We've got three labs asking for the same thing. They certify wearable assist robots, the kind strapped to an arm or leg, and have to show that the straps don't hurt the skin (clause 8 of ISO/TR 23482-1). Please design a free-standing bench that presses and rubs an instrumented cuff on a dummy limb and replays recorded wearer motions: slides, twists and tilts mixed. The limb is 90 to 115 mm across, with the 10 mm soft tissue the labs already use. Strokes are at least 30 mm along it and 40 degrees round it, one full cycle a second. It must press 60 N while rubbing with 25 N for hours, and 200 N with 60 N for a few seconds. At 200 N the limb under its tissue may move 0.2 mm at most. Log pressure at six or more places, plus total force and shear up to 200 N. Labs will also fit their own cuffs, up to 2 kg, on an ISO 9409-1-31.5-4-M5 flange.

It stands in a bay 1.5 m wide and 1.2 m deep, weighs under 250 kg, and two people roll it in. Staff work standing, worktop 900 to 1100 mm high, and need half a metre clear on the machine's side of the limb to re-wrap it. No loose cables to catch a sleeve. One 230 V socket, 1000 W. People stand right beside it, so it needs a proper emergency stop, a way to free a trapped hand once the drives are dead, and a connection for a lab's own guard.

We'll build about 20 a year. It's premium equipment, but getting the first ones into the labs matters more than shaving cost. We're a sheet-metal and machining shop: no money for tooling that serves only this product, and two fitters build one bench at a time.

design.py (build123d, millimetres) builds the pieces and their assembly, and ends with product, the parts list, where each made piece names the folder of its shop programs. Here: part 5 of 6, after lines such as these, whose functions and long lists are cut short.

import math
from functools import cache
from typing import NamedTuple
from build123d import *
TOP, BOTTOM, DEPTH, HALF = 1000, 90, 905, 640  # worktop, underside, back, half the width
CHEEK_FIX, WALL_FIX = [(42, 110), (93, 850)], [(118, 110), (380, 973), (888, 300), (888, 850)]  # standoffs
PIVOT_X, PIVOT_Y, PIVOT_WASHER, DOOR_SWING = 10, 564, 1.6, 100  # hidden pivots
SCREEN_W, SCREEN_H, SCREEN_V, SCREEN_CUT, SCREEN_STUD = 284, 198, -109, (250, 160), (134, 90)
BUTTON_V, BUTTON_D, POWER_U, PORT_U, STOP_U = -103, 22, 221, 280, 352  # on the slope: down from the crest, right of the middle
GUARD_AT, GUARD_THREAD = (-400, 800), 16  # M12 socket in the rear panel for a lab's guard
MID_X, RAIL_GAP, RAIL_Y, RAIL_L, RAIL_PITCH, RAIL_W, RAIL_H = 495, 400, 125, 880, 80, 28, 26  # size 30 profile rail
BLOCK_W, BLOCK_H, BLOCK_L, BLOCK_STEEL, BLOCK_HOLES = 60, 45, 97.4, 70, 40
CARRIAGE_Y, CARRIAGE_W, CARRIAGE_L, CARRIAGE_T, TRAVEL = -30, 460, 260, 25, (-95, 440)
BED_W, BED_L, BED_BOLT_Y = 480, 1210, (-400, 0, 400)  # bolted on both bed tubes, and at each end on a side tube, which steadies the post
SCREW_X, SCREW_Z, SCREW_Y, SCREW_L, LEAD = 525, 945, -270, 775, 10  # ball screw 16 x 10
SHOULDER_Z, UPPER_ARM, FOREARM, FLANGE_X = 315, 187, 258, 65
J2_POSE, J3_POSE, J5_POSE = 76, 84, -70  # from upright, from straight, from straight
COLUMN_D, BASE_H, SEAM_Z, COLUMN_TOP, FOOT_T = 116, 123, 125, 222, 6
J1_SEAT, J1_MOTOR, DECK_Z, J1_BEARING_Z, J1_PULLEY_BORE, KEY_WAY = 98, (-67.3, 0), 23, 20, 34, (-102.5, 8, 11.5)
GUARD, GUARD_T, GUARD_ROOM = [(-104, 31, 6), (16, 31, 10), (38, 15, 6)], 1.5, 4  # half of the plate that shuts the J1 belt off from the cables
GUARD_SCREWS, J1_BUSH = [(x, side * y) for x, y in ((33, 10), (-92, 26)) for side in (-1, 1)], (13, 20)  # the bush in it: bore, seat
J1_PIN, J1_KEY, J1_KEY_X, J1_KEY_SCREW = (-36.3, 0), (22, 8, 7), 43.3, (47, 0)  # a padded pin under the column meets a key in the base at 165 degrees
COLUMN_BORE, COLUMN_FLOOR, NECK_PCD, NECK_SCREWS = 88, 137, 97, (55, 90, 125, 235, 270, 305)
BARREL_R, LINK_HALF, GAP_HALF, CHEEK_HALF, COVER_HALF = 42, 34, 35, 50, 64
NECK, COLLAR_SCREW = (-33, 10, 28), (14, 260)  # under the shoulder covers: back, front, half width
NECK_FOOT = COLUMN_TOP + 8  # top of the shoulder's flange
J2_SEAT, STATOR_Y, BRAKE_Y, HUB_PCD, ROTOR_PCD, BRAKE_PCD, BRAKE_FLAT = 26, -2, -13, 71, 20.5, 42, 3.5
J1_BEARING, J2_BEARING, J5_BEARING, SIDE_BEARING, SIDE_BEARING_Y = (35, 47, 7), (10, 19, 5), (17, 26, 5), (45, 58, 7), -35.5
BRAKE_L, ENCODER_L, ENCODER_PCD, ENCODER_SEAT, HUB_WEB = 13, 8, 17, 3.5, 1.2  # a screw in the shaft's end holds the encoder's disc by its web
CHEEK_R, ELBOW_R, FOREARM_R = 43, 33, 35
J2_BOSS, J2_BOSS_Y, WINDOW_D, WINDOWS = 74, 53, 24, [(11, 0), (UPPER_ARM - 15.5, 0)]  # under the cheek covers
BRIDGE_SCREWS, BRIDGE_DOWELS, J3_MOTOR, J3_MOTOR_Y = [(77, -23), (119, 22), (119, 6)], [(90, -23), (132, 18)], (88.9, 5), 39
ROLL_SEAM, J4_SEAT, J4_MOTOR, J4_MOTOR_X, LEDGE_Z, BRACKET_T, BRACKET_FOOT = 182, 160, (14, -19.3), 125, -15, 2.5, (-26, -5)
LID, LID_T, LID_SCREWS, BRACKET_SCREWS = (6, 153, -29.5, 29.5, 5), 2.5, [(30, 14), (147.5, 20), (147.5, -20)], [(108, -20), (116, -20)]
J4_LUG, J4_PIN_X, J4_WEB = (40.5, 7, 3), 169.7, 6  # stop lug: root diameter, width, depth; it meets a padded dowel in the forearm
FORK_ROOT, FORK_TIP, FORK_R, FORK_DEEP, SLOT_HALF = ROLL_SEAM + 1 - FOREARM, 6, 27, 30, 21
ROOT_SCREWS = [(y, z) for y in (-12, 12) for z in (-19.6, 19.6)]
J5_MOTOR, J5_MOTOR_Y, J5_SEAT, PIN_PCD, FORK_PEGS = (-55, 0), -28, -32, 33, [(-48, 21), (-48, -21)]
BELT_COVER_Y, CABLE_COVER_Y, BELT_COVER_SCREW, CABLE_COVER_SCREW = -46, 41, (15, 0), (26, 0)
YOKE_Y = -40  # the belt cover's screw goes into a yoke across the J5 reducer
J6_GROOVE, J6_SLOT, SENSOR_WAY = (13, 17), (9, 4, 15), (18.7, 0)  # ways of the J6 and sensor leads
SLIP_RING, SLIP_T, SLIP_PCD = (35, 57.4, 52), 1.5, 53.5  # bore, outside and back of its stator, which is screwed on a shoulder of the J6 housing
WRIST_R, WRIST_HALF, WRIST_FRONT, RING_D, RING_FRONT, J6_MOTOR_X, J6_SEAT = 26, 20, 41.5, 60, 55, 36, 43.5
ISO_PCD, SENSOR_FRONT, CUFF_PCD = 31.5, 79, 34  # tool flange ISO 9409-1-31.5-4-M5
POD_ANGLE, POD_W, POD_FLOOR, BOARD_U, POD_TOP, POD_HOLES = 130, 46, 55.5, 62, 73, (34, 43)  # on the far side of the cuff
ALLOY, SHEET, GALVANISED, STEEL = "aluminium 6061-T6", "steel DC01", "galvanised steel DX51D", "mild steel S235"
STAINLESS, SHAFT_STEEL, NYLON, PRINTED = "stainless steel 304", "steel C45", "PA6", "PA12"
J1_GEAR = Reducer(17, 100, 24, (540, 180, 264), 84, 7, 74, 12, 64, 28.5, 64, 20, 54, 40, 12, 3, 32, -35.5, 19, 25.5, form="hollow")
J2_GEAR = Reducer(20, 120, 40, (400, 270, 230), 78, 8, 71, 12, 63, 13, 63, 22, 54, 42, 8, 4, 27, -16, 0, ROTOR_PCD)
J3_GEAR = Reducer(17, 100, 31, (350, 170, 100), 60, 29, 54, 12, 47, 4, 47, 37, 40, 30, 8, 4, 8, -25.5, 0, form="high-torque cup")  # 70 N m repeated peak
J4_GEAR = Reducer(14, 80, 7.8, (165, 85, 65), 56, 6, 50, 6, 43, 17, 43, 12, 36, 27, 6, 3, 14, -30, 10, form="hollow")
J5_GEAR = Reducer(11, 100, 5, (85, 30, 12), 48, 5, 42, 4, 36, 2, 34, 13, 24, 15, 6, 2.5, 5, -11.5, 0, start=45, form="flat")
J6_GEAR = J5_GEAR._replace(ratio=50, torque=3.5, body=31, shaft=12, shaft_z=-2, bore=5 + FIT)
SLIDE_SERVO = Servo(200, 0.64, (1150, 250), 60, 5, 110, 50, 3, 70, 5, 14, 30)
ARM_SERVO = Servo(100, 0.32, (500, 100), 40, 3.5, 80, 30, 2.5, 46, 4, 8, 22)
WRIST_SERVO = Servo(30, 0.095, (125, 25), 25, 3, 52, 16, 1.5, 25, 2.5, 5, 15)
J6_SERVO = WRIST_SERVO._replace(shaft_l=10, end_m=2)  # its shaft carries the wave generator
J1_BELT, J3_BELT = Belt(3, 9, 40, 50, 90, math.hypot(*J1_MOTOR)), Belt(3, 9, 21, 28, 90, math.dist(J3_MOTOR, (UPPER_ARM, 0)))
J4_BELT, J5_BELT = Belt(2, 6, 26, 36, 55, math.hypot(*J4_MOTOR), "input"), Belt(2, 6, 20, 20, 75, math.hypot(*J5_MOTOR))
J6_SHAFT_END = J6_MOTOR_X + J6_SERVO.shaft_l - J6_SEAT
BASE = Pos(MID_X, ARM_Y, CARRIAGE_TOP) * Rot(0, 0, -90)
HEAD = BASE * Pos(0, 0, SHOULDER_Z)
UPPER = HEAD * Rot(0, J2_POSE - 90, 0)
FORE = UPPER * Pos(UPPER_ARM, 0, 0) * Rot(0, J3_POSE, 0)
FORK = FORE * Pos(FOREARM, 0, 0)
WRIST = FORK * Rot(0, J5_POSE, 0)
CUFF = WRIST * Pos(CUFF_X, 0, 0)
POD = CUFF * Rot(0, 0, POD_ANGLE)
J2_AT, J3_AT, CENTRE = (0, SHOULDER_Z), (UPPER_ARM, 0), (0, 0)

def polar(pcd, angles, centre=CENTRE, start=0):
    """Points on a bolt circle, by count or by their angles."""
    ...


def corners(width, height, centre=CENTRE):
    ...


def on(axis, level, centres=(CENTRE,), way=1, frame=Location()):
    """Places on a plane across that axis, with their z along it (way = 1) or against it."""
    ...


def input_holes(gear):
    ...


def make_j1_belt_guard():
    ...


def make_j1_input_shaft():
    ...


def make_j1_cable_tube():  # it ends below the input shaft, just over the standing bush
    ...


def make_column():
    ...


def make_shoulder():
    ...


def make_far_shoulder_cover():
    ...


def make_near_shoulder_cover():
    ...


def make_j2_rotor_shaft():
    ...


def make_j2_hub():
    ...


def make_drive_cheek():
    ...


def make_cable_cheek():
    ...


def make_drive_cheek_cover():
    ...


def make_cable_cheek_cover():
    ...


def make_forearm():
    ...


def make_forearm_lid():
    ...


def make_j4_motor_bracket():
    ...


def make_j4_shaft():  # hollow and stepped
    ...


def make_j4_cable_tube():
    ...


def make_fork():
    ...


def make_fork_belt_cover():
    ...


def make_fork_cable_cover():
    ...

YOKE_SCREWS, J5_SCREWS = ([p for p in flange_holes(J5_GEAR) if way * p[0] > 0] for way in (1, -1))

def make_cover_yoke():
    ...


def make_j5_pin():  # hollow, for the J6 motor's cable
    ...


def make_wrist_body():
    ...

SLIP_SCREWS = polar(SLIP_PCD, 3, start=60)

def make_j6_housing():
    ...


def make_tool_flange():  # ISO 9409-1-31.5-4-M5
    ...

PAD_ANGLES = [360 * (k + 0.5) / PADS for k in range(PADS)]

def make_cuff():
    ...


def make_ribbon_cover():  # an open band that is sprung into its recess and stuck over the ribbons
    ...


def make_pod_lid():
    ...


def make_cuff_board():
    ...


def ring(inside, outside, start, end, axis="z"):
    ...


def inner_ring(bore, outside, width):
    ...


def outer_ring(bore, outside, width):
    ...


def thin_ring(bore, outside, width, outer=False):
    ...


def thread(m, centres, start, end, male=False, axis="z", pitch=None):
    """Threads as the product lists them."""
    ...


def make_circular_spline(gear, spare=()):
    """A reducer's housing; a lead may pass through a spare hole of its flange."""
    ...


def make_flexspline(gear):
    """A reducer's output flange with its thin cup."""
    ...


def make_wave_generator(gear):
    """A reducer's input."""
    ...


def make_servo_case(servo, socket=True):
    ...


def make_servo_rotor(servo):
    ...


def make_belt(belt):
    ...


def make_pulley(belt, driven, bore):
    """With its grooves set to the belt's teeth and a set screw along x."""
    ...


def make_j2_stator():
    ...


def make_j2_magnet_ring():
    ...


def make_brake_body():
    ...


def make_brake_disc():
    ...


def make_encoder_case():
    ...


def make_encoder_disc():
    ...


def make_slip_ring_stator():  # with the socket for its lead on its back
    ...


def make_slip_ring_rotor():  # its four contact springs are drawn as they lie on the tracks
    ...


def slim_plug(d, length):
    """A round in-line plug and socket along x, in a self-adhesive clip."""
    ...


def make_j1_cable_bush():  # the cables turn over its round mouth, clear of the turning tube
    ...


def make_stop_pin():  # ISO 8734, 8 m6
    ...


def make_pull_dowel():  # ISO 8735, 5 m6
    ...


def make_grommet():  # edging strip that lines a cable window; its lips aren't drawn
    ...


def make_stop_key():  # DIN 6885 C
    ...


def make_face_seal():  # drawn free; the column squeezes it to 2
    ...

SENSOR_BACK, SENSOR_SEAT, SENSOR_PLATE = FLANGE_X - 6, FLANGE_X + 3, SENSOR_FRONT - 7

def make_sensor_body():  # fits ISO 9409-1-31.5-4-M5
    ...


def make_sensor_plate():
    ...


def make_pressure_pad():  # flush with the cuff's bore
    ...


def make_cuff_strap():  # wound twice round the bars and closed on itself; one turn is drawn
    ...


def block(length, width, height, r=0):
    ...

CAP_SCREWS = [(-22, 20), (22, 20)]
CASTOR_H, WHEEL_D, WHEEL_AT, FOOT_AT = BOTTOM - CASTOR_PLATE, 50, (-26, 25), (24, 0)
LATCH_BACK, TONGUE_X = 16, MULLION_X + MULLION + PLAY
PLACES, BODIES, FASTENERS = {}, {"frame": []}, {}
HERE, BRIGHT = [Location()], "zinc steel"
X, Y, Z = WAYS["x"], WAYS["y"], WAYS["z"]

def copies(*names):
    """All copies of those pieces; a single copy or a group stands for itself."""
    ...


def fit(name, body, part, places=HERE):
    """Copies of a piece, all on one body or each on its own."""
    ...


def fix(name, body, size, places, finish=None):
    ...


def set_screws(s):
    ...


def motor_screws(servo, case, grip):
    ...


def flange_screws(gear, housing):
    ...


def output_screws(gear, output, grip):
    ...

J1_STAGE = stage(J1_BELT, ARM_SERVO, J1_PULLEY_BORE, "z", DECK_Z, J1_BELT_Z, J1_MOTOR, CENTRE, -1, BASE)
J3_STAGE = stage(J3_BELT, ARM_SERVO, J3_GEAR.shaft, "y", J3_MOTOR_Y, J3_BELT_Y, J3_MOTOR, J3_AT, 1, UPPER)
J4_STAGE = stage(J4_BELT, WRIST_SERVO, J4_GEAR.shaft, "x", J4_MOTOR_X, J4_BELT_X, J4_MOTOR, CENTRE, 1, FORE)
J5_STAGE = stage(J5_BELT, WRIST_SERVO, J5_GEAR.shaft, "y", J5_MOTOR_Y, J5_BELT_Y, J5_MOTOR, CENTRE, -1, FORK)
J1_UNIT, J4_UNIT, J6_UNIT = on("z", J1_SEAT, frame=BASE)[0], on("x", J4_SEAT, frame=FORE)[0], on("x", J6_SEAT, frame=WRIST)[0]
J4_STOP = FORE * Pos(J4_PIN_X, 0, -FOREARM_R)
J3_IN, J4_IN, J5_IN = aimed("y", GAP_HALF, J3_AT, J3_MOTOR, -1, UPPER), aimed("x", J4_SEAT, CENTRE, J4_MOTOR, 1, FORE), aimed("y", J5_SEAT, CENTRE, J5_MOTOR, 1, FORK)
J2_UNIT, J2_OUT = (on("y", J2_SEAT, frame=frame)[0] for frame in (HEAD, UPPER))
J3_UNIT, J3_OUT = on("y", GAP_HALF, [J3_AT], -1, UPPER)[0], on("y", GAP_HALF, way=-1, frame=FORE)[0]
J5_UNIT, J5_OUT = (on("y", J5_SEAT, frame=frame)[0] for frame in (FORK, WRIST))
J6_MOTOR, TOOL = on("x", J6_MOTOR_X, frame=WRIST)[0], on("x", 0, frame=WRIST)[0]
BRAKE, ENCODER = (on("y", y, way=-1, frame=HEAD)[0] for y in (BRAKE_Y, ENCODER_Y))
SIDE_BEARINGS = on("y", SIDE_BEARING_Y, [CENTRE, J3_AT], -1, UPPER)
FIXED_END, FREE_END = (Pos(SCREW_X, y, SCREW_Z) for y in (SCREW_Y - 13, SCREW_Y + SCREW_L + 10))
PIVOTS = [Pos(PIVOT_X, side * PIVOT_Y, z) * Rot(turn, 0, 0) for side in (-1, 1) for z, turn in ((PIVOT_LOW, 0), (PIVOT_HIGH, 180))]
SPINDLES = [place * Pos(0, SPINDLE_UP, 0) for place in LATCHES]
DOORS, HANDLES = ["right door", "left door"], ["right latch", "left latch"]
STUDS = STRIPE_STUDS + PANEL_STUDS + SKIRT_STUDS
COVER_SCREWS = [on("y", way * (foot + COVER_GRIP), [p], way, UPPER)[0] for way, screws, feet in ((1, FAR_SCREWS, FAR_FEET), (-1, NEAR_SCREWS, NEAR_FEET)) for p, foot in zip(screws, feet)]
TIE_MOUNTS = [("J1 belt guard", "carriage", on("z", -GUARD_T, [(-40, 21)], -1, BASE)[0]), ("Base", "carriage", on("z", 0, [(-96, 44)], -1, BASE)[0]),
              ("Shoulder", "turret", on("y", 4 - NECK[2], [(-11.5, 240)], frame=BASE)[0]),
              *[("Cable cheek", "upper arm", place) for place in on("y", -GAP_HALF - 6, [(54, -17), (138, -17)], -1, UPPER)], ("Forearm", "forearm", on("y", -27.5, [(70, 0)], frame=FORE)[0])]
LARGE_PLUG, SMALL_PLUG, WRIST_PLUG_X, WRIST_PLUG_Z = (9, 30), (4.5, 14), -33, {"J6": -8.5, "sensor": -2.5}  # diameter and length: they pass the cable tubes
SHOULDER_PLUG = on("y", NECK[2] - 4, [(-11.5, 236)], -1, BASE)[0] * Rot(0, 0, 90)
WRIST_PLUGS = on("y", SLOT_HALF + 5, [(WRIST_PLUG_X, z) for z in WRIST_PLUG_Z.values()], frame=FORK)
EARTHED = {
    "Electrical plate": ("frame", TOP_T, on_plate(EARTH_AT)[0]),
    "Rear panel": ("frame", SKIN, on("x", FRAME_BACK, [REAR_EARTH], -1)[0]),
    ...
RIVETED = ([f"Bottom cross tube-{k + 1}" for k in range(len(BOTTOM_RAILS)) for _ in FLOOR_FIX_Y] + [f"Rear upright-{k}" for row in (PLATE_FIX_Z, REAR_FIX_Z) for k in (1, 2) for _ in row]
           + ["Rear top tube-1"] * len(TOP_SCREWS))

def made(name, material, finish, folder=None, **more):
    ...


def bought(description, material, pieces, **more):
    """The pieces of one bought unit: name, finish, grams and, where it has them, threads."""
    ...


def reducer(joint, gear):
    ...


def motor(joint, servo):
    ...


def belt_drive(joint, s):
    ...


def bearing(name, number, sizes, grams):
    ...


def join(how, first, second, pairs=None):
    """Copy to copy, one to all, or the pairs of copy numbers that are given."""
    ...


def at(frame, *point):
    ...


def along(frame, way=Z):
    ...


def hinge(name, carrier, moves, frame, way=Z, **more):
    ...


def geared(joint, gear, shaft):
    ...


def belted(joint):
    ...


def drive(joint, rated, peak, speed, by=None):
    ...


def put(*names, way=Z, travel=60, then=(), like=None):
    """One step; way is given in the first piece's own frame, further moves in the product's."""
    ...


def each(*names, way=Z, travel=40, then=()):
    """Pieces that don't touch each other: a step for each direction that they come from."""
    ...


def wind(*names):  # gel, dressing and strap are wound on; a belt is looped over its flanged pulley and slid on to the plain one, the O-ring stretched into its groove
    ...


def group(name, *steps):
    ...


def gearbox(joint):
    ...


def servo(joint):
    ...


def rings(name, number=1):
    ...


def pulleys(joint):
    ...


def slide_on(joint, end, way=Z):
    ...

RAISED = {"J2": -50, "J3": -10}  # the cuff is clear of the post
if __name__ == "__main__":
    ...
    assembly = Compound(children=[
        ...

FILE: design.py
        *fit("J1 circular spline", "carriage", make_circular_spline(J1_GEAR), J1_UNIT),  # J1 circular spline
        *fit("J1 flexspline", "turret", make_flexspline(J1_GEAR), J1_UNIT),  # J1 flexspline
        *fit("J1 wave generator", "J1 input", make_wave_generator(J1_GEAR), J1_UNIT),  # J1 wave generator
        *fix("J1 flange screw", "carriage", "ISO4762 M3x12", flange_screws(J1_GEAR, J1_UNIT)),  # J1 flange screw
        *fit("J1 stop key", "carriage", make_stop_key(), BASE),  # J1 stop key
        *fix("J1 key screw", "carriage", "ISO4762 M3x10", on("z", BASE_H - 2.4, [J1_KEY_SCREW], frame=BASE)),  # J1 key screw
        *fit("J1 stop pin", "turret", make_stop_pin(), on("z", COLUMN_FLOOR - 20, [J1_PIN], frame=BASE)),  # J1 stop pin
        *fit("J1 stop buffer", "turret", ring(8.04, 11, -8, 0), on("z", SEAM_Z, [J1_PIN], frame=BASE)),  # J1 stop buffer
        *fit("J1 input shaft", "J1 input", make_j1_input_shaft(), BASE),  # J1 input shaft
        *fix("J1 input screw, thread lock", "J1 input", "ISO4762 M3x16", on("z", J1_GEAR.shaft_z - 10, input_holes(J1_GEAR), -1, J1_UNIT)),  # J1 input screw, thread lock
        *fit("J1 bearing inner ring", "J1 input", thin_ring(*J1_BEARING), BASE * Pos(0, 0, J1_BEARING_Z)),  # J1 bearing inner ring
        *fit("J1 bearing outer ring", "carriage", thin_ring(*J1_BEARING, outer=True), BASE * Pos(0, 0, J1_BEARING_Z)),  # J1 bearing outer ring
        *fit("J1 motor case", "carriage", make_servo_case(ARM_SERVO), J1_STAGE.case),  # J1 motor case
        *fit("J1 motor rotor", "J1 rotor", make_servo_rotor(ARM_SERVO), J1_STAGE.rotor),  # J1 motor rotor
        *fix("J1 motor screw", "carriage", "ISO4762 M4x12", motor_screws(ARM_SERVO, J1_STAGE.case, 5)),  # J1 motor screw
        *fit("J1 motor pulley", "J1 rotor", make_pulley(J1_BELT, False, ARM_SERVO.shaft), J1_STAGE.driver),  # J1 motor pulley
        *fit("J1 input pulley", "J1 input", make_pulley(J1_BELT, True, J1_STAGE.bore), J1_STAGE.driven),  # J1 input pulley
        *fix("J1 set screw, thread lock", ["J1 rotor", "J1 input"], "ISO4026 M3x3", set_screws(J1_STAGE)),  # J1 set screw, thread lock
        *fit("J1 belt", "carriage", make_belt(J1_BELT), J1_STAGE.driver),  # J1 belt
        *fit("J1 belt guard", "carriage", make_j1_belt_guard(), BASE),  # J1 belt guard
        *fix("J1 guard screw, thread lock", "carriage", "ISO7380 M3x6", on("z", -GUARD_T, GUARD_SCREWS, -1, BASE)),  # J1 guard screw, thread lock
        *fit("J1 cable bush", "carriage", make_j1_cable_bush(), BASE),  # J1 cable bush
        *fit("J1 seal", "carriage", make_face_seal(), BASE),  # J1 seal
        *fit("Column", "turret", make_column(), BASE),  # Column
        *fit("J1 cable tube", "turret", make_j1_cable_tube(), BASE),  # J1 cable tube
        *fix("J1 output screw", "turret", "ISO4762 M3x25", output_screws(J1_GEAR, J1_UNIT, COLUMN_FLOOR - J1_SEAT - J1_GEAR.out_z)),  # J1 output screw

        *fit("Shoulder", "turret", make_shoulder(), BASE),  # Shoulder
        *fix("Shoulder screw", "turret", "ISO4762 M4x16", on("z", NECK_FOOT, polar(NECK_PCD, NECK_SCREWS), frame=BASE)),  # Shoulder screw
        *fit("Shoulder plug", "turret", slim_plug(*LARGE_PLUG), SHOULDER_PLUG),  # Shoulder plug
        *fit("Far shoulder cover", "turret", make_far_shoulder_cover(), BASE),  # Far shoulder cover
        *fit("Near shoulder cover", "turret", make_near_shoulder_cover(), BASE),  # Near shoulder cover
        *fix("Shoulder cover screw", "turret", "ISO4762 M3x10", on("x", NECK[0] - 4, [(side * COLLAR_SCREW[0], COLLAR_SCREW[1]) for side in (-1, 1)], -1, BASE)),  # Shoulder cover screw
        *fit("J2 circular spline", "turret", make_circular_spline(J2_GEAR), J2_UNIT),  # J2 circular spline
        *fit("J2 flexspline", "upper arm", make_flexspline(J2_GEAR), J2_OUT),  # J2 flexspline
        *fit("J2 wave generator", "J2 rotor", make_wave_generator(J2_GEAR), J2_UNIT),  # J2 wave generator
        *fix("J2 flange screw", "turret", "ISO4762 M3x14", flange_screws(J2_GEAR, J2_UNIT)),  # J2 flange screw
        *fit("J2 motor stator", "turret", make_j2_stator(), HEAD),  # J2 motor stator
        *fit("J2 motor rotor", "J2 rotor", make_j2_magnet_ring(), HEAD),  # J2 motor rotor
        *fit("J2 rotor shaft", "J2 rotor", make_j2_rotor_shaft(), HEAD),  # J2 rotor shaft
        *fix("J2 input screw, thread lock", "J2 rotor", "ISO4762 M3x14", on("z", J2_GEAR.shaft_z - 8, input_holes(J2_GEAR), -1, J2_UNIT)),  # J2 input screw, thread lock
        *fit("J2 bearing inner ring", "J2 rotor", inner_ring(*J2_BEARING), on("y", BRAKE_Y + 1, frame=HEAD)),  # J2 bearing inner ring
        *fit("J2 bearing outer ring", "turret", outer_ring(*J2_BEARING), on("y", BRAKE_Y + 1, frame=HEAD)),  # J2 bearing outer ring
        *fit("J2 brake body", "turret", make_brake_body(), BRAKE),  # J2 brake body
        *fit("J2 brake disc", "J2 rotor", make_brake_disc(), BRAKE),  # J2 brake disc
        *fix("J2 brake screw", "turret", "ISO4762 M2.5x16", on("z", BRAKE_L - 1.5, polar(BRAKE_PCD, 3, start=90), frame=BRAKE)),  # J2 brake screw
        *fit("J2 encoder case", "turret", make_encoder_case(), ENCODER),  # J2 encoder case
        *fit("J2 encoder disc", "J2 rotor", make_encoder_disc(), ENCODER),  # J2 encoder disc
        *fix("J2 encoder screw", "turret", "ISO4762 M2x12", on("z", ENCODER_L, polar(ENCODER_PCD, 2), frame=ENCODER)),  # J2 encoder screw
        *fix("J2 disc screw, thread lock", "J2 rotor", "ISO4762 M2.5x8", ENCODER * Pos(0, 0, ENCODER_SEAT + HUB_WEB)),  # J2 disc screw, thread lock
        *fit("J2 hub", "turret", make_j2_hub(), HEAD),  # J2 hub
        *fix("J2 hub screw", "turret", "ISO10642 M3x10", on("y", -LINK_HALF, polar(HUB_PCD, 6), -1, HEAD)),  # J2 hub screw
        *fit("Side bearing inner ring", ["turret", "forearm"], thin_ring(*SIDE_BEARING), SIDE_BEARINGS),  # Side bearing inner ring
        *fit("Side bearing outer ring", "upper arm", thin_ring(*SIDE_BEARING, outer=True), SIDE_BEARINGS),  # Side bearing outer ring

        *fit("Drive cheek", "upper arm", make_drive_cheek(), UPPER),  # Drive cheek
        *fix("J2 output screw", "upper arm", "ISO4762 M4x14", output_screws(J2_GEAR, J2_OUT, J2_BOSS_Y - J2_SEAT - J2_GEAR.out_z)),  # J2 output screw
        *fit("Cable cheek", "upper arm", make_cable_cheek(), UPPER),  # Cable cheek
        *fit("Grommet", "upper arm", make_grommet(), on("y", -CHEEK_HALF, WINDOWS, -1, UPPER)),  # Grommet
        *fix("Bridge dowel", "upper arm", "ISO2338 5x12", on("y", 7 - GAP_HALF, BRIDGE_DOWELS, -1, UPPER)),  # Bridge dowel
        *fix("Bridge screw", "upper arm", "ISO4762 M5x16", on("y", -GAP_HALF - 6, BRIDGE_SCREWS, -1, UPPER)),  # Bridge screw
        *fit("Drive cheek cover", "upper arm", make_drive_cheek_cover(), UPPER),  # Drive cheek cover
        *fit("Cable cheek cover", "upper arm", make_cable_cheek_cover(), UPPER),  # Cable cheek cover
        *fix("Cheek cover screw", "upper arm", "ISO4762 M3x10", COVER_SCREWS, BRIGHT),  # Cheek cover screw
        *fit("J3 circular spline", "upper arm", make_circular_spline(J3_GEAR), J3_UNIT),  # J3 circular spline
        *fit("J3 flexspline", "forearm", make_flexspline(J3_GEAR), J3_OUT),  # J3 flexspline
        *fit("J3 wave generator", "J3 input", make_wave_generator(J3_GEAR), J3_IN),  # J3 wave generator
        *fix("J3 flange screw", "upper arm", "ISO4762 M3x35", flange_screws(J3_GEAR, J3_UNIT)),  # J3 flange screw
        *fit("J3 motor case", "upper arm", make_servo_case(ARM_SERVO), J3_STAGE.case),  # J3 motor case
        *fit("J3 motor rotor", "J3 rotor", make_servo_rotor(ARM_SERVO), J3_STAGE.rotor),  # J3 motor rotor
        *fix("J3 motor screw", "upper arm", "ISO4762 M4x12", motor_screws(ARM_SERVO, J3_STAGE.case, 5)),  # J3 motor screw
        *fit("J3 motor pulley", "J3 rotor", make_pulley(J3_BELT, False, ARM_SERVO.shaft), J3_STAGE.driver),  # J3 motor pulley
        *fit("J3 input pulley", "J3 input", make_pulley(J3_BELT, True, J3_STAGE.bore), J3_STAGE.driven),  # J3 input pulley
        *fix("J3 set screw, thread lock", ["J3 rotor", "J3 input"], "ISO4026 M3x3", set_screws(J3_STAGE)),  # J3 set screw, thread lock
        *fit("J3 belt", "upper arm", make_belt(J3_BELT), J3_STAGE.driver),  # J3 belt

        *fit("Forearm", "forearm", make_forearm(), FORE),  # Forearm
        *fix("J3 output screw", "forearm", "ISO4762 M4x14", output_screws(J3_GEAR, J3_OUT, 6)),  # J3 output screw
        *fit("Forearm lid", "forearm", make_forearm_lid(), FORE),  # Forearm lid
        *fix("Forearm lid screw", "forearm", "ISO10642 M3x8", on("z", -FOREARM_R, LID_SCREWS, -1, FORE), BRIGHT),  # Forearm lid screw
        *fit("J4 circular spline", "forearm", make_circular_spline(J4_GEAR), J4_UNIT),  # J4 circular spline
        *fit("J4 flexspline", "fork", make_flexspline(J4_GEAR), J4_UNIT),  # J4 flexspline
        *fit("J4 wave generator", "J4 input", make_wave_generator(J4_GEAR), J4_IN),  # J4 wave generator
        *fix("J4 flange screw", "forearm", "ISO4762 M3x12", flange_screws(J4_GEAR, J4_UNIT)),  # J4 flange screw
        *fit("J4 stop pin", "forearm", make_pull_dowel(), J4_STOP),  # J4 stop pin
        *fit("J4 stop buffer", "forearm", ring(5.04, 7, 6.5, 12), J4_STOP),  # J4 stop buffer
        *fit("J4 motor bracket", "forearm", make_j4_motor_bracket(), FORE),  # J4 motor bracket
        *fix("J4 bracket screw", "forearm", "ISO4762 M3x8", on("z", LEDGE_Z - BRACKET_T, BRACKET_SCREWS, -1, FORE)),  # J4 bracket screw
        *fit("J4 motor case", "forearm", make_servo_case(WRIST_SERVO), J4_STAGE.case),  # J4 motor case
        *fit("J4 motor rotor", "J4 rotor", make_servo_rotor(WRIST_SERVO), J4_STAGE.rotor),  # J4 motor rotor
        *fix("J4 motor screw", "forearm", "ISO4762 M2.5x8", motor_screws(WRIST_SERVO, J4_STAGE.case, BRACKET_T)),  # J4 motor screw

        *fit("J4 motor pulley", "J4 rotor", make_pulley(J4_BELT, False, WRIST_SERVO.shaft), J4_STAGE.driver),  # J4 motor pulley
        *fit("J4 input pulley", "J4 input", make_pulley(J4_BELT, True, J4_STAGE.bore), J4_STAGE.driven),  # J4 input pulley
        *fix("J4 set screw, thread lock", ["J4 rotor", "J4 input"], "ISO4026 M3x3", set_screws(J4_STAGE)),  # J4 set screw, thread lock
        *fit("J4 belt", "forearm", make_belt(J4_BELT), J4_STAGE.driver),  # J4 belt
        *fit("J4 shaft", "fork", make_j4_shaft(), FORE),  # J4 shaft
        *fix("J4 seal", "fork", "ORING 54x2", J4_UNIT * Pos(0, 0, J4_GEAR.out_z + 4.4)),  # J4 seal
        *fit("J4 cable tube", "fork", make_j4_cable_tube(), FORE),  # J4 cable tube
        *fix("J4 output screw", "fork", "ISO4762 M3x12", output_screws(J4_GEAR, J4_UNIT, J4_WEB)),  # J4 output screw

        *fit("Fork", "fork", make_fork(), FORK),  # Fork
        *fix("Fork screw", "fork", "ISO4762 M4x16", on("x", FORK_ROOT + 7, ROOT_SCREWS, frame=FORK), BRIGHT),  # Fork screw
        *fit("Fork belt cover", "fork", make_fork_belt_cover(), FORK),  # Fork belt cover
        *fit("Fork cable cover", "fork", make_fork_cable_cover(), FORK),  # Fork cable cover
        *fix("Fork cover screw", "fork", "ISO10642 M3x16", on("y", CABLE_COVER_Y, [CABLE_COVER_SCREW], 1, FORK), BRIGHT),  # Fork cover screw
        *fix("Belt cover screw", "fork", "ISO10642 M3x10", on("y", BELT_COVER_Y, [BELT_COVER_SCREW], -1, FORK), BRIGHT),  # Belt cover screw
        *fit("Cover yoke", "fork", make_cover_yoke(), FORK),  # Cover yoke
        *fix("Yoke screw", "fork", "ISO4762 M3x18", on("y", YOKE_Y, YOKE_SCREWS, -1, FORK)),  # Yoke screw
        *fit("Wrist plug", "fork", slim_plug(*SMALL_PLUG), WRIST_PLUGS),  # Wrist plug
        *fit("J5 circular spline", "fork", make_circular_spline(J5_GEAR), J5_UNIT),  # J5 circular spline
        *fit("J5 flexspline", "wrist", make_flexspline(J5_GEAR), J5_OUT),  # J5 flexspline
        *fit("J5 wave generator", "J5 input", make_wave_generator(J5_GEAR), J5_IN),  # J5 wave generator
        *fix("J5 flange screw", "fork", "ISO4762 M3x10", on("y", J5_SEAT, J5_SCREWS, -1, FORK)),  # J5 flange screw
        *fit("J5 motor case", "fork", make_servo_case(WRIST_SERVO), J5_STAGE.case),  # J5 motor case
        *fit("J5 motor rotor", "J5 rotor", make_servo_rotor(WRIST_SERVO), J5_STAGE.rotor),  # J5 motor rotor
        *fix("J5 motor screw", "fork", "ISO4762 M2.5x8", motor_screws(WRIST_SERVO, J5_STAGE.case, 3)),  # J5 motor screw
        *fit("J5 motor pulley", "J5 rotor", make_pulley(J5_BELT, False, WRIST_SERVO.shaft), J5_STAGE.driver),  # J5 motor pulley
        *fit("J5 input pulley", "J5 input", make_pulley(J5_BELT, True, J5_STAGE.bore), J5_STAGE.driven),  # J5 input pulley
        *fix("J5 set screw, thread lock", ["J5 rotor", "J5 input"], "ISO4026 M3x3", set_screws(J5_STAGE)),  # J5 set screw, thread lock
        *fit("J5 belt", "fork", make_belt(J5_BELT), J5_STAGE.driver),  # J5 belt
        *fit("J5 pin", "fork", make_j5_pin(), FORK),  # J5 pin
        *fit("J5 cable bush", "fork", ring(10, 11.95, WRIST_HALF - 5, SLOT_HALF + 7.5, "y"), FORK),  # J5 cable bush
        *fix("J5 pin screw", "fork", "ISO4762 M2.5x6", on("y", SLOT_HALF + 7.5, polar(PIN_PCD, 3), frame=FORK)),  # J5 pin screw
        *fit("J5 bearing inner ring", "fork", inner_ring(*J5_BEARING), on("y", WRIST_HALF - 5, frame=FORK)),  # J5 bearing inner ring
        *fit("J5 bearing outer ring", "wrist", outer_ring(*J5_BEARING), on("y", WRIST_HALF - 5, frame=FORK)),  # J5 bearing outer ring

        *fit("Wrist body", "wrist", make_wrist_body(), WRIST),  # Wrist body
        *fix("J5 output screw", "wrist", "ISO4762 M2.5x8", output_screws(J5_GEAR, J5_OUT, 3)),  # J5 output screw
        *fit("J6 housing", "wrist", make_j6_housing(), WRIST),  # J6 housing
        *fit("J6 motor case", "wrist", make_servo_case(J6_SERVO, socket=False), J6_MOTOR),  # J6 motor case
        *fit("J6 motor rotor", "J6 rotor", make_servo_rotor(J6_SERVO), J6_MOTOR),  # J6 motor rotor
        *fix("J6 motor screw", "wrist", "ISO4762 M2.5x8", motor_screws(J6_SERVO, J6_MOTOR, 2.5)),  # J6 motor screw
        *fit("J6 circular spline", "wrist", make_circular_spline(J6_GEAR, [SENSOR_WAY]), J6_UNIT),  # J6 circular spline
        *fit("J6 flexspline", "tool", make_flexspline(J6_GEAR), J6_UNIT),  # J6 flexspline
        *fit("J6 wave generator", "J6 rotor", make_wave_generator(J6_GEAR), J6_UNIT),  # J6 wave generator
        *fix("J6 flange screw", "wrist", "ISO4762 M3x14", flange_screws(J6_GEAR, J6_UNIT)),  # J6 flange screw
        *fix("J6 input screw, thread lock", "J6 rotor", "ISO4762 M2x6", J6_UNIT * Pos(0, 0, J6_SHAFT_END + HUB_WEB)),  # J6 input screw, thread lock
        *fit("Slip ring stator", "wrist", make_slip_ring_stator(), TOOL),  # Slip ring stator
        *fix("Slip ring screw, thread lock", "wrist", "ISO4762 M1.6x5", on("z", SLIP_RING[2] + SLIP_T, SLIP_SCREWS, frame=TOOL)),  # Slip ring screw, thread lock
        *fit("Slip ring rotor", "tool", make_slip_ring_rotor(), TOOL),  # Slip ring rotor
        *fit("Tool flange", "tool", make_tool_flange(), WRIST),  # Tool flange
        *fix("J6 output screw", "tool", "ISO4762 M2.5x8", output_screws(J6_GEAR, J6_UNIT, 2.5)),  # J6 output screw

        *fix("Flange dowel", "tool", "ISO2338 5x10", on("z", SENSOR_BACK, polar(ISO_PCD, [45]), frame=TOOL)),  # Flange dowel
        *fit("Force sensor body", "tool", make_sensor_body(), TOOL),  # Force sensor body
        *fit("Force sensor plate", "tool", make_sensor_plate(), TOOL),  # Force sensor plate
        *fix("Sensor screw", "tool", "ISO4762 M5x10", on("z", SENSOR_SEAT, polar(ISO_PCD, 4), frame=TOOL)),  # Sensor screw
        *fit("Cuff", "tool", make_cuff(), CUFF),  # Cuff
        *fix("Cuff screw, thread lock", "tool", "ISO7380 M4x10", on("z", SENSOR_FRONT + 3.5, polar(CUFF_PCD, 4, start=45), frame=TOOL)),  # Cuff screw, thread lock
        *fit("Cuff strap", "tool", make_cuff_strap(), CUFF),  # Cuff strap
        *fit("Pressure sensor", "tool", make_pressure_pad(), [CUFF * Rot(0, 0, angle) for angle in PAD_ANGLES]),  # Pressure sensor
        *fit("Ribbon cover", "tool", make_ribbon_cover(), CUFF),  # Ribbon cover
        *fit("Cuff cell", "tool", block(20, 31.5, 4, 1), on("x", POD_FLOOR, frame=POD)),  # Cuff cell
        *fit("Cuff board", "tool", make_cuff_board(), on("x", BOARD_U, frame=POD)),  # Cuff board
        *fit("Pod lid", "tool", make_pod_lid(), POD),  # Pod lid
        *fix("Pod screw", "tool", "TAPPING 2.2x19", on("x", POD_TOP + 2, corners(*POD_HOLES), frame=POD)),  # Pod screw
    ])

    WHITE, BLACK, GREY = "#e6e8ec paint", "#1b1b1d paint", "#b9bcc2 paint"
    WALL_STUDS, SLEEVED = len(STUDS), ["Bottom side tube", "Front upright", "Bottom side tube", "Top side tube", "Rear upright", "Rear upright"]
    SIDEWAYS, BEHIND_DOORS, BELOW = [[200, 0, -45], [0, -1100, 0]], [[100, 0, 0], [0, -1100, 0]], [[0, 0, -150], [0, -1300, 0]]  # ways in before the side walls are on
    RAIL_UNIT = "profile rail size 30, 880 long, with two ball carriage blocks, 38.7 kN"
    BRUSH_UNIT = "strip brush 730 long, nylon bristles in an aluminium holder 20 x 6, self-adhesive"
    product = {
        "name": "robot safety test bench",
        "yearly": 20,
        "pieces": {
            **{k: v for name in ("Bottom side tube", "Bottom cross tube", "Front upright", "Rear upright", "Top side tube", "Bed tube", "Rear top tube", "Frame sleeve", "Bed sleeve", "Castor plate") for k, v in made(name, STEEL, BLACK).items()},
            **{k: v for name in ("Console deck", "Console nose", "Console floor", "Right cheek", "Left cheek", "Sill", "Right wall", "Left wall", "Vent panel", "Rear panel") for k, v in made(name, SHEET, WHITE).items()},
            **{k: v for name in ("Worktop", "Door frame", "Right door", "Left door", "Skirt") for k, v in made(name, SHEET, BLACK).items()},
            **{k: v for name in ("Floor", "Shelf", "Electrical plate", "J4 motor bracket", "Chain arm", "Chain tray", "Right stay", "Left stay", "J1 belt guard", "Breaker bracket") for k, v in made(name, GALVANISED, "zinc steel").items()},
            **{k: v for name in ("Base", "Column", "Shoulder", "Drive cheek", "Cable cheek", "Forearm", "Forearm lid", "Fork", "Wrist body") for k, v in made(name, ALLOY, WHITE).items()},
            **{k: v for name in ("Base cover", "Far shoulder cover", "Near shoulder cover", "Drive cheek cover", "Cable cheek cover", "Fork belt cover", "Fork cable cover") for k, v in made(name, PRINTED, WHITE).items()},
            **{k: v for name in ("Nut bracket", "Slide motor bracket", "J1 input shaft", "J2 hub", "J4 shaft", "J5 pin", "Cover yoke") for k, v in made(name, ALLOY, "aluminium").items()},
            **{k: v for name in ("Drive post", "Post flange", "Post foot", "Post", "Tool flange", "J1 cable tube", "J4 cable tube") for k, v in made(name, STAINLESS, "stainless steel").items()},
            **made("Right strip", SHEET, "#c00a10 paint"), **made("Left strip", SHEET, "#c00a10 paint"),
            **made("Mullion", STEEL, BLACK), **made("Lower pivot block", STEEL, BLACK), **made("Upper pivot block", STEEL, BLACK), **made("Stay block", STEEL, BLACK), **made("Standoff", STEEL, WHITE), **made("Bed", ALLOY, BLACK),
            **made("Rail stop", ALLOY, BLACK), **made("J6 housing", ALLOY, BLACK), **made("Carriage", ALLOY, "#1c3aa0 paint"), **made("Connector hatch", SHEET, "#1c3aa0 paint"),
            **made("J2 rotor shaft", SHAFT_STEEL, "blackened steel"), **made("Dummy core", NYLON, "#efe9e8 plastic"),
            **made("Cuff", PRINTED, BLACK), **made("Pod lid", PRINTED, BLACK), **made("Ribbon cover", PRINTED, "grey plastic", flexible=True), **made("Cuff board", "FR4", "green plastic"),
            **FASTENERS,
            **reducer("J1", J1_GEAR), **reducer("J2", J2_GEAR), **reducer("J3", J3_GEAR), **reducer("J4", J4_GEAR),
            **reducer("J5", J5_GEAR), **reducer("J6", J6_GEAR),
            **belt_drive("J1", J1_STAGE), **belt_drive("J3", J3_STAGE), **belt_drive("J4", J4_STAGE), **belt_drive("J5", J5_STAGE), **motor("J6", J6_SERVO), **motor("Slide", SLIDE_SERVO),
            **bought("frameless torque motor 60 x 10, bore 33, 0.5 N m, 48 V, 5.5 A", "steel", [("J2 motor stator", "copper", 138), ("J2 motor rotor", "steel", 54)]),
            **bought("thin spring-applied brake 0.32 N m, 24 V, bore 8 with a flat", "steel", [("J2 brake body", "blackened steel", 120, thread(2, polar(ENCODER_PCD, 2), BRAKE_L, BRAKE_L - 5)), ("J2 brake disc", "steel", 15)]),
            **bought("two-wire absolute multi-turn kit encoder 22 mm, 17 bit, 9 V, bore 6, for a centre screw", "PBT-GF30", [("J2 encoder case", "black plastic", 6), ("J2 encoder disc", "steel", 2)]),
            **bearing("J1 bearing", 61807, J1_BEARING, 29), **bearing("Side bearing", 61809, SIDE_BEARING, 39),
            **{f"{name} {part} ring": {"bought": size} for name, size in (("J2 bearing", "BEARING 6800"), ("J5 bearing", "BEARING 6803")) for part in ("inner", "outer")},
            **bought("parallel key DIN 6885 C 8 x 7 x 22", SHAFT_STEEL, [("J1 stop key", "steel", 8)]), **bought("hardened dowel pin 8 m6 x 20, ISO 8734", "hardened steel", [("J1 stop pin", "steel", 7.9)]),
            **bought("polyurethane sleeve 8 x 11 x 8, 95 Shore A", "TPU", [("J1 stop buffer", "black rubber", 0.4)]), **bought("polyurethane sleeve 5 x 7 x 5.5, 95 Shore A", "TPU", [("J4 stop buffer", "black rubber", 0.1)]),
            **bought("hardened dowel pin with a pulling thread, 5 m6 x 12, ISO 8735", "hardened steel", [("J4 stop pin", "steel", 1.6)]),
            **bought("foam dust seal ring 104 x 113 x 3, PTFE-faced, self-adhesive", "foam", [("J1 seal", "black rubber", 0.8)]),
            **bought("polyurethane buffer ring 18 x 28 x 15, 90 Shore A", "TPU", [("Slide buffer", "black rubber", 6.5)]), **bought("foam strip 12 x 3, self-adhesive", "foam", [("Door seal", "black rubber", 3)]),
            **bought("hook-and-loop strap, double-sided, 25 x 200", "fabric", [("Cuff strap", "black rubber", 3)], flexible=True),
            **bought("six-axis force and torque sensor, 300 N on each axis, 20 N m, 5 V, RS-485, with a 5 V feed-through to the tool", "aluminium", [("Force sensor body", BLACK, 75), ("Force sensor plate", "aluminium", 25, thread(4, polar(CUFF_PCD, 4, start=45), SENSOR_FRONT, SENSOR_PLATE))]),
            **bought("film force sensor 14 x 14, 0 to 200 N, with polyurethane puck", "TPU", [("Pressure sensor", "dark grey plastic", 0.4)]),
            **bought("lithium polymer pouch cell 402030, 3.7 V, 200 mAh, with protection board and thermistor", "foil pouch", [("Cuff cell", "aluminium", 5.5)]),
            **bought("polyurethane gel sheet 10 mm, self-adhesive", "TPU", [("Gel", "#efe6e4 plastic", 370)]),
            **bought("wound dressing film over surgical tape, self-adhesive", "fabric", [("Dressing", "#efe6e4 plastic", 9)], flexible=True),
            **bought(RAIL_UNIT, "steel", [("Rail", "steel", 3930), ("Rail block", "blackened steel", 800, thread(8, corners(BLOCK_HOLES, BLOCK_HOLES), BLOCK_H, BLOCK_H - 10),
                                                                          *[thread(3, CAP_SCREWS, side * BLOCK_STEEL / 2, side * (BLOCK_STEEL / 2 - 8), axis="y") for side in (-1, 1)])]),
            **bought(RAIL_UNIT, "acetal (POM)", [("Block end cap", "#1fa81f plastic", 40, thread(3, CAP_SCREWS, BLOCK_STEEL / 2, BLOCK_STEEL / 2 - 6, True, "y"))]),
            **bought("ribbed cap for an M8 counterbore, 14 x 5", "PA6", [("Hole cap", "#1c3aa0 plastic", 0.6)]),
            **bought("ball screw and nut 16 x 10, thread 775 long, 10.8 kN", "steel", [("Ball screw", "steel", 1120, thread(12, [CENTRE], -22, -36, True, "y", 1)), ("Ball nut", "steel", 240)]),
            **bought("fixed support unit 12 with two angular contact bearings", "steel", [("Fixed support", "blackened steel", 560), ("Fixed bearing", "steel", 35)]),
            **bought("floating support unit 12 with ball bearing", "steel", [("Floating support", "blackened steel", 450), ("Floating bearing", "steel", 30)]),
            **bought("bearing lock nut M12 x 1", "steel", [("Lock nut", "blackened steel", 18, thread(12, [CENTRE], 0, 10, pitch=1))]),
            **bought("bellows coupling 30 x 32 with clamp hubs, bores 14 and 10, 4 N m", "aluminium", [("Coupling", "aluminium", 48)]),
            **bought("inductive limit switch 24 V, 8 mm on all metals, NC", "PBT-GF30", [("Limit switch", "yellow plastic", 35)]),
            **bought("keyed connector with latch and side entry, seven clip-in inserts of 4.5 to 9 mm, 9 contacts 13 A and 44 contacts 3 A", "PA6 V0", [("Trunk socket", "black plastic", 30), ("Arm connector", "black plastic", 30)]),
            **bought("slim keyed plug and socket with latch, 9 mm, 3 contacts 13 A and 5 contacts 3 A, in a self-adhesive clip", "PA6 V0", [("Shoulder plug", "black plastic", 4)]),
            **bought("slim keyed plug and socket with latch, 4.5 mm, 8 contacts 3 A, in a self-adhesive clip", "PA6 V0", [("Wrist plug", "black plastic", 0.6)]),
            **bought("track plate of a flat slip ring, 35 x 57.4 x 1.5, 4 gold tracks, 1 A, with socket", "FR4", [("Slip ring stator", "green plastic", 4.7)]),
            **bought("brush plate of a flat slip ring, 35 x 48 x 1.5, 4 gold contact springs with 0.6 of travel, 1 A, self-adhesive", "FR4", [("Slip ring rotor", "green plastic", 2.4)]),
            **bought("end bracket with tie comb of an energy chain 15 x 38, R48, 450 long", "PA6", [("Chain end", "black plastic", 20)]),
            **bought("self-adhesive mount 13 x 13 with cable tie", "PA6", [("Tie mount", "white plastic", 0.6)]), **bought("rubber edging strip for a 5 mm wall, 75 long", "rubber", [("Grommet", "black rubber", 0.5)]),
            **bought(BRUSH_UNIT, "aluminium", [("Brush holder", BLACK, 160)]), **bought(BRUSH_UNIT, NYLON, [("Brush", "black plastic", 17)], flexible=True),
            **bought("levelling castor, 82 high, plate 73 x 73, 250 kg", "aluminium", [("Castor body", GREY, 560, thread(12, [FOOT_AT], 26, 60)), ("Castor wheel", "#c8cacd plastic", 55), ("Castor foot", "#a8abb0 plastic", 70, thread(12, [FOOT_AT], 25, 56, True))]),
            **bought("six-axis arm controller, six servo drives 48 V 12 A peak, built-in brake chopper with its 4.7 ohm resistor, six brake outputs with their own 24 V input and a release input that opens them in pulses of a set length, two-channel safe torque off, six two-wire encoder inputs 9 V, RS-485 sensor input 5 V", "steel", [("Arm controller", "grey paint", 12000)]),
            **bought("fanless industrial computer 24 V 36 W", "aluminium", [("Computer", "dark grey paint", 2600)]),
            **bought("servo drive 230 V 200 W, 6.5 A peak, 24 V control and brake inputs, brake output with a release input, two-channel safe torque off, earth terminal", "PC-ABS V0", [("Slide drive", "dark grey plastic", 850)]),
            **bought("mains filter 250 V 10 A", "steel", [("Mains filter", "steel", 250)]),
            **bought("top hat rail 35 x 7.5, 500 long", "steel", [("Top hat rail", "zinc steel", 170)]),
            **bought("two-pole residual-current breaker with overload trip, C10, 30 mA, in a surface box with two cable glands", "PA6 V0", [("Breaker", "light grey plastic", 220), ("Breaker box", "white plastic", 90)]),
            **bought("battery back-up 24 V 3 A, 0.8 Ah, charged with 0.1 A, switches off after 20 minutes, clips on the rail", "PA6 V0", [("Battery", "grey plastic", 700)]),
            **bought("power supply 230 V to 24 V, 120 W, clips on the rail", "aluminium", [("Power supply", "aluminium", 600)]),
            **bought("power supply 230 V to 48 V, 600 W, clips on the rail", "aluminium", [("Drive supply", "aluminium", 1300)]),
            **bought("two-channel safety relay 24 V 2 W, four safety contacts, monitored reset and feedback input, clips on the rail", "PA6 V0", [("Safety relay", "yellow plastic", 190)]),
            **bought("three-pole contactor 230 V 9 A with mirror contact, coil 24 V 4 W, finger-safe, clips on the rail", "PA6 V0", [("Contactor", "dark grey plastic", 480)]),
            **bought("terminal strip, 21 ways with an earth terminal, 24 A, finger-safe, clips on the rail", "PA6 V0", [("Terminal strip", "grey plastic", 175)]),
            **bought("slotted wire duct 40 x 40, 450 long", "PVC", [("Wire duct", "grey plastic", 170)]),
            **bought("earth ring terminal M4", "copper", [("Earth tag", "brass", 1)]), **bought("toothed lock washer M4, DIN 6797", "steel", [(name, "zinc steel", 0.1) for name in ("Toothed washer", "Worktop washer")]),
            **bought("earth bar, 12 ways, 63 A", "brass", [("Earth bar", "brass", 100)]),
            **bought("blind rivet nut M4, small countersunk head, sheet 0.5-3", "steel", [("Rivet nut", "zinc steel", 1.1, thread(4, [CENTRE], -4.2, -8.7))]),
            **bought("ribbed flush plug for square tube 40 x 2", "LDPE", [("Tube plug", "black plastic", 6)]), **bought("nylon cable bush 12 x 10 x 13.5", "PA6", [("J5 cable bush", "white plastic", 0.5)]),
            **bought("nylon push-in cable bush with a round mouth, for a 20 mm hole, bore 13", "PA6", [("J1 cable bush", "white plastic", 1)]),
            **bought("axial fan 120 x 120 x 25, 24 V 4 W, 135 m3/h", "PBT-GF30", [("Fan frame", "black plastic", 100), ("Fan rotor", "dark grey plastic", 70)]),
            **bought("IEC appliance inlet C14 with switch and fuse, 250 V 10 A", "PA6 V0", [("Mains inlet", "black plastic", 32)]), **bought("insulating boot for a fused C14 inlet", "TPE", [("Inlet boot", "black rubber", 14)]),
            **bought("radio receiver 2.4 GHz, USB 5 V, for a 22 mm hole", "ABS", [("Radio receiver", "black plastic", 30, thread(BUTTON_D, [CENTRE], 0, -16, True))]),
            **bought("panel touchscreen 12 inch, 24 V 15 W", "aluminium", [("Touchscreen case", "black paint", 1500, thread(4, corners(2 * SCREEN_STUD[0], 2 * SCREEN_STUD[1]), 0, -11, True)), ("Touchscreen glass", "#5a78e6 plastic", 130)]),
            **bought("metal push button 22 mm, 24 V 2 A", "stainless steel", [("Power button", "stainless steel", 35, thread(BUTTON_D, [CENTRE], 0, -16, True))]),
            **bought("push button 22 mm with a guard collar, hold to run, 2 NO, 24 V 3 A", "PA6", [("Brake release button", "yellow plastic", 25, thread(BUTTON_D, [CENTRE], 0, -16, True))]),
            **bought("panel socket M12, A-coded, 8 ways, 30 V 2 A", "brass", [("Guard socket", "nickel", 21, thread(GUARD_THREAD, [CENTRE], 0, -15, True, pitch=1.5), thread(12, [CENTRE], 4, -5, pitch=1))]),
            **bought("panel nut M16 x 1.5", "brass", [("Guard socket nut", "nickel", 2.8, thread(GUARD_THREAD, [CENTRE], 0, 3, pitch=1.5))]),
            **bought("dust cap M12 for a panel socket", "PA6", [("Guard cap", "black plastic", 2, thread(12, [CENTRE], 4, -4, True, pitch=1))]),
            **bought("USB panel socket for a 22 mm hole, 5 V", "PA6", [("USB port", "#2c2c30 plastic", 20, thread(BUTTON_D, [CENTRE], 0, -16, True))]),
            **bought("emergency stop button 22 mm, 29 mm head, twist release, 2 NC, 3 A", "PA6", [("Emergency stop body", "#d01018 plastic", 35, thread(BUTTON_D, [CENTRE], 0, -16, True)), ("Emergency stop head", "#d01018 plastic", 10)]),
            **bought("panel nut M22 x 1", "brass", [("Panel nut", "nickel", 7, thread(BUTTON_D, [CENTRE], 0, 4))]),
            **bought("flange nut M4, DIN 6923", "steel", [(name, "zinc steel", 1.3, thread(4, [CENTRE], 0, 4.6)) for name in ("Screen nut", "Wall nut", "Stay nut")]),
            **bought("weld stud M4 x 8, ISO 13918 PT", STEEL, [("Weld stud", "copper", 0.7, thread(4, [CENTRE], 1, 8, True))]),
            **bought("shoulder screw 6 x 4, M5, ISO 7379", "steel", [("Pivot screw, thread lock", "blackened steel", 5, thread(5, [CENTRE], 0, -9.5, True))]),
            **bought("flush swing-handle latch 38 x 128, quarter turn with detent, key lock under its release button", "zinc", [("Latch housing", "chrome", 150, thread(4, [(0, -10)], LATCH_BACK, LATCH_BACK - 8)), ("Latch handle", "chrome", 60, thread(5, [CENTRE], TONGUE_X + 3, TONGUE_X - 8))]),
            **bought("latch tongue 30 mm, square 8", "steel", [("Latch tongue", "zinc steel", 15)]),
            **bought("clamp bracket for a flush latch", "steel", [("Latch bracket", "zinc steel", 35)]),
        },
        "bodies": BODIES,
        "joins": [
            *join("weld", "Bottom cross tube", "Bottom side tube", [(i, k) for i in (1, 2, 3) for k in (1, 2)]),
            *[j for upright in ("Front upright", "Rear upright") for side in ("Bottom side tube", "Top side tube") for j in join("weld", upright, side)],
            *join("weld", "Bed tube", "Top side tube", [(i, k) for i in (1, 2) for k in (1, 2)]), *join("weld", "Rear top tube", "Top side tube"),
            *[[sleeve, f"{tube}-{side}", "weld"] for sleeve, (side, tube) in zip(copies("Frame sleeve"), [(side, tube) for side in (1, 2) for tube in SLEEVED])],
            *[[sleeve, tube, "weld"] for sleeve, tube in zip(copies("Bed sleeve"), [tube for tube in copies("Bed tube") for _ in BED_BOLT_Y] + copies("Top side tube"))], *join("press", "Tube plug", "Top side tube"),
            *join("weld", "Castor plate", "Bottom side tube", [(1, 1), (2, 2), (3, 1), (4, 2)]), *join("weld", "Castor plate", "Bottom cross tube", [(1, 1), (2, 1)]),
            *[j for cheek in ("Right cheek", "Left cheek") for other in ("Console deck", "Console nose", "Console floor", "Sill", "Door frame") for j in join("weld", cheek, other)],
            *join("weld", "Console nose", "Console deck"), *join("weld", "Console nose", "Console floor"), *join("weld", "Door frame", "Console floor"),
            *join("weld", "Mullion", "Sill"), *join("weld", "Mullion", "Console floor"), *join("glue", "Door seal", "Mullion"),
            *[j for piece, sheet in (("Lower pivot block", "Sill"), ("Stay block", "Sill"), ("Upper pivot block", "Console floor")) for other in (sheet, "Door frame") for j in join("weld", piece, other)],
            *join("glue", "Stay pad", "Stay block"), *join("press", "Stay stud", "Right door", [(1, 1), (2, 1)]), *join("press", "Stay stud", "Left door", [(3, 1), (4, 1)]), *join("press", "Inlet boot", "Mains inlet"),
            *[[standoff, f"{sheet}-1", "weld"] for standoff, sheet in zip(copies("Standoff"), [s for pair, n in ((("Right cheek", "Left cheek"), len(CHEEK_FIX)), (("Right wall", "Left wall"), len(WALL_FIX))) for s in pair for _ in range(n)])],
            *[["Right wall-1" if k < WALL_STUDS else "Left wall-1", stud, "weld"] for k, stud in enumerate(copies("Weld stud"))],
            *join("press", "Floor nut", "Floor"), *join("press", "Shelf nut", "Shelf"), *join("press", "Plate nut", "Electrical plate"), *join("press", "Breaker box nut", "Breaker bracket"),
            *[[nut, tube, "crimp"] for nut, tube in zip(copies("Rivet nut"), RIVETED)], *[[stud, copies(sheet)[0], "press"] for stud, sheet in zip(copies("Earth stud"), EARTHED)],
            *[j for device in ("Battery", "Power supply", "Drive supply", "Safety relay", "Contactor", "Terminal strip") for j in join("snap", device, "Top hat rail")],
            *join("weld", "Post flange", "Drive post"), *join("clamp", "Nut bracket", "Drive post"), *join("glue", "Brush holder", "Bed"), *join("glue", "Brush", "Brush holder"),
            *join("press", "Chain nut", "Chain arm", [(1, 1), (2, 1)]), *join("press", "Chain nut", "Chain tray", [(3, 1), (4, 1)]),
            *[[mount, f"{piece}-1", "glue"] for mount, (piece, _, _) in zip(copies("Tie mount"), TIE_MOUNTS)], *join("glue", "Grommet", "Cable cheek"), *join("glue", "Shoulder plug", "Shoulder"), *join("glue", "Wrist plug", "Fork"),
            *join("press", "Base dowel", "Carriage"), *join("press", "Floating bearing", "Ball screw"),
            *join("press", "Fixed bearing", "Ball screw"),  # a close push fit, clamped by the lock nut
            *join("clamp", "Coupling", "Ball screw"), *join("clamp", "Coupling", "Slide motor rotor"), *join("glue", "Slide buffer", "Fixed support"), *join("glue", "Stop pad", "Rail stop", [(1, 2), (2, 2), (3, 4), (4, 4)]),
            *join("press", "Hole cap", "Carriage"), *join("glue", "Touchscreen glass", "Touchscreen case"), *join("glue", "Gel", "Dummy core"), *join("glue", "Dressing", "Gel"),
            *join("press", "J1 bearing inner ring", "J1 input shaft"), *join("press", "J1 stop pin", "Column"), *join("glue", "J1 stop buffer", "J1 stop pin"), *join("glue", "J1 cable tube", "Column"), *join("glue", "J1 seal", "Base"),
            *join("press", "J1 cable bush", "J1 belt guard"),
            *join("glue", "J2 motor stator", "Shoulder"), *join("glue", "J2 motor rotor", "J2 rotor shaft"),
            *join("press", "J2 bearing inner ring", "J2 rotor shaft"),
            *join("press", "Side bearing inner ring-1", "J2 hub"), *join("press", "Side bearing inner ring-2", "Forearm"), *join("press", "Bridge dowel", "Drive cheek"),
            *join("press", "J4 stop pin", "Forearm"), *join("glue", "J4 stop buffer", "J4 stop pin"), *join("glue", "Slip ring rotor", "Tool flange"),
            *join("glue", "J4 cable tube", "J4 shaft"), *join("glue", "J5 cable bush", "J5 pin"), *join("press", "J5 bearing outer ring", "Wrist body"),
            *join("press", "Flange dowel", "Tool flange"), *join("tie", "Cuff strap", "Cuff"), *join("glue", "Pressure sensor", "Cuff"), *join("glue", "Ribbon cover", "Cuff"), *join("glue", "Cuff cell", "Cuff"),
        ],
        "joints": [  # castors, fans and buttons move within their bought units and have no joints here
            {"name": "slide", "type": "slide", "on": "frame", "moves": "carriage", "at": [MID_X, CARRIAGE_Y, TOP + RAIL_H], "axis": [0, 1, 0], "range": TRAVEL, "after": RAISED},
            hinge("J1", "carriage", "turret", J1_UNIT, range=[-160, 160], after=RAISED),
            hinge("J2", "turret", "upper arm", HEAD, Y, range=[-120 - J2_POSE, 120 - J2_POSE]),
            hinge("J3", "upper arm", "forearm", FORE, Y, range=[-J3_POSE, 141 - J3_POSE], after={"J2": RAISED["J2"]}),
            hinge("J4", "forearm", "fork", J4_UNIT, range=[-160, 160], after=RAISED),
            hinge("J5", "fork", "wrist", FORK, Y, range=[-120 - J5_POSE, 120 - J5_POSE], after=RAISED),
            hinge("J6", "wrist", "tool", J6_UNIT, range=[-360, 360], after=RAISED),
            hinge("ball screw", "frame", "ball screw", FIXED_END, Y),
            hinge("J1 input", "carriage", "J1 input", J1_UNIT), hinge("J1 rotor", "carriage", "J1 rotor", J1_STAGE.driver),
            hinge("J2 rotor", "turret", "J2 rotor", HEAD, Y),
            hinge("J3 input", "upper arm", "J3 input", J3_UNIT, -Z), hinge("J3 rotor", "upper arm", "J3 rotor", J3_STAGE.driver),
            hinge("J4 input", "forearm", "J4 input", J4_UNIT), hinge("J4 rotor", "forearm", "J4 rotor", J4_STAGE.driver),
            hinge("J5 input", "fork", "J5 input", J5_UNIT), hinge("J5 rotor", "fork", "J5 rotor", J5_STAGE.driver),
            hinge("J6 rotor", "wrist", "J6 rotor", J6_UNIT),
            hinge("right door", "frame", "right door", PIVOTS[0], range=[0, DOOR_SWING], after={"right latch": 90}),
            hinge("left door", "frame", "left door", PIVOTS[2], -Z, range=[0, DOOR_SWING], after={"left latch": 90}),
            hinge("right latch", "right door", "right latch", SPINDLES[0], -Z, range=[0, 90], holds_by=["Latch handle-1", "Latch housing-1"]),
            hinge("left latch", "left door", "left latch", SPINDLES[1], range=[0, 90], holds_by=["Latch handle-2", "Latch housing-2"]),
        ],
        "stops": [{"joint": door, "at": DOOR_SWING, "between": [f"{side} stay-1", pad]} for door, side, pad in zip(DOORS, ("Right", "Left"), copies("Stay pad"))],
        "bends": [[brush, post] for brush in copies("Brush") for post in copies("Drive post")],
        "couples": [
            {"follows": "ball screw", "drive": "slide", "ratio": -360 / LEAD, "between": ["Ball screw-1", "Ball nut-1"], "unit": True},
            geared("J1", J1_GEAR, "J1 input"), belted("J1"), geared("J2", J2_GEAR, "J2 rotor"), geared("J3", J3_GEAR, "J3 input"), belted("J3"),
            geared("J4", J4_GEAR, "J4 input"), belted("J4"), geared("J5", J5_GEAR, "J5 input"), belted("J5"), geared("J6", J6_GEAR, "J6 rotor"),
        ],
        # The controller holds the cuff to 70 N pressing on the dummy with 30 N rubbing along it, and for seconds to 200 N with 75 N.
        # In the stance drawn, both at once and the arm's weight ask 37 and 81 N m of J2, 26 and 68 of J3, and 4.5 and 10.7 of J5. With the slide further back, J2's rating sets the limit.
        "drives": [
            drive("slide", 360, 1080, 500, ["Slide motor case-1", "Slide motor rotor-1"]), drive("J1", 24, 54, 270), drive("J2", 40, 87, 202.5, ["J2 motor stator-1", "J2 motor rotor-1"]),
            drive("J3", 27, 70, 270), drive("J4", 6, 18, 324), drive("J5", 5, 11, 324), drive("J6", 3, 8, 324),
        ],
        "tools": [{"on": "Tool flange-1", "at": at(WRIST, FLANGE_X, 0, 0), "payload_kg": 2}],
        "order": [
            *pulleys("J1"), *pulleys("J3"), *pulleys("J4"), *pulleys("J5"),

            *group("J1 reducer", put(*gearbox("J1")), put("J1 input shaft", way=-Z), each("J1 input screw, thread lock", travel=80), put(*rings("J1 bearing"), way=-Z)),
            *group("column", put("Column"), put("J1 stop pin", way=-Z), put("J1 stop buffer", way=-Z), put("J1 cable tube", travel=230)),
            *group("J2 reducer", put("J2 rotor shaft"), put("J2 motor rotor", way=-Y), put(*gearbox("J2")), each("J2 input screw, thread lock"), put(*rings("J2 bearing"), way=-Z)),
            *group("shoulder", put("Shoulder"), put("Tie mount-3", travel=5, then=[[0, 0, -60]]), put("Shoulder plug", travel=5, then=[[0, 0, -60]])),
            *group("J4 reducer", put(*gearbox("J4")), slide_on("J4", "input", -Z)),
            *group("J4 motor", put("J4 motor bracket"), put(*servo("J4"), way=-Z), each("J4 motor screw"), slide_on("J4", "motor")),
            *group("J4 shaft", put("J4 shaft"), wind("J4 seal"), put("J4 cable tube", way=X, travel=70)),
            *group("J6 motor", put("J6 housing"), put(*servo("J6"), way=-Z), each("J6 motor screw")),
            *group("tool flange", put("Tool flange"), put("Slip ring rotor", way=-Z)),
            *group("J1 belt guard", put("J1 belt guard"), put("J1 cable bush"), put("Tie mount-1")),
            *group("cuff", put("Cuff"), wind("Cuff strap"), each("Pressure sensor", way=-X, travel=20), put("Ribbon cover", travel=25),
                   put("Cuff cell"), put("Cuff board"), put("Pod lid", way=X), each("Pod screw")),
            *group("arm",
                   put("Base"), put("@J1 reducer", like="Base", travel=140), each("J1 flange screw"), put("J1 stop key"), put("J1 key screw"),
                   slide_on("J1", "input"), put(*servo("J1"), way=-Z, travel=130), each("J1 motor screw"), slide_on("J1", "motor"), wind("J1 belt"),
                   put("@J1 belt guard", like="Base", way=-Z), each("J1 guard screw, thread lock"), put("Tie mount-2"),
                   put("Base cover", way=-X, travel=80), each("Base cover screw", travel=80), put("J1 seal"), put("@column", like="Column", travel=140), each("J1 output screw", travel=130),
                   put("@shoulder", like="Shoulder"), each("Shoulder screw", travel=150), put("J2 motor stator", way=Y), put("@J2 reducer", like="J2 flexspline", travel=90), each("J2 flange screw"),
                   put("J2 brake body", "J2 brake disc"), each("J2 brake screw"), put("J2 encoder case", "J2 encoder disc"), each("J2 encoder screw"), put("J2 disc screw, thread lock"), put("J2 hub", way=-Y), each("J2 hub screw"), put(*rings("Side bearing")),
                   put("Far shoulder cover", way=Y, travel=80), put("Near shoulder cover", way=-Y, travel=80), each("Shoulder cover screw"),
                   put("Drive cheek", way=Y, travel=110), each("J2 output screw"), put(*servo("J3"), way=-Z, travel=120), each("J3 motor screw"), put(*gearbox("J3"), travel=120), each("J3 flange screw", travel=100),
                   slide_on("J3", "input"), slide_on("J3", "motor"), wind("J3 belt"), put("Forearm", way=-Y, travel=100), each("J3 output screw", travel=80), put(*rings("Side bearing", 2)),
                   each("Bridge dowel"), put("Cable cheek", way=-Y), each("Bridge screw"), each("Grommet", "Tie mount-4", "Tie mount-5"), put("Tie mount-6", travel=5, then=[[60 * v for v in along(FORE, -Z)]]),
                   put("Drive cheek cover", way=Y), put("Cable cheek cover", way=-Y), each("Cheek cover screw"),
                   put("@J4 reducer", like="J4 flexspline", travel=70), each("J4 flange screw"), put("J4 stop buffer", way=X, travel=30), put("J4 stop pin", way=-Z, travel=20),
                   wind("J4 belt"), put("@J4 motor", like="Forearm", way=-X, travel=8, then=[[45 * v for v in along(FORE, -Z)]]), each("J4 bracket screw"),
                   put("@J4 shaft", like="J4 flexspline", travel=70), each("J4 output screw"), put("Forearm lid", way=-Z, travel=20), each("Forearm lid screw", travel=20),
                   put("Fork", way=X), each("Fork screw", travel=130), put(*servo("J5"), way=-Z, travel=90), each("J5 motor screw"), put("Wrist body", way=X, travel=80),
                   put(*gearbox("J5"), way=-Z), each("J5 flange screw"), put("Cover yoke", way=-Y), each("Yoke screw"), each("J5 output screw", travel=70), put("@J6 motor", like="J6 flexspline", travel=80),
                   put(*rings("J5 bearing")), put("J5 pin", way=Y), each("J5 pin screw"), put("J5 cable bush", way=Y), each("Wrist plug"),
                   slide_on("J5", "input"), slide_on("J5", "motor"), wind("J5 belt"), put("Fork belt cover", way=-Y), put("Belt cover screw"), put("Fork cable cover", way=Y), put("Fork cover screw"),
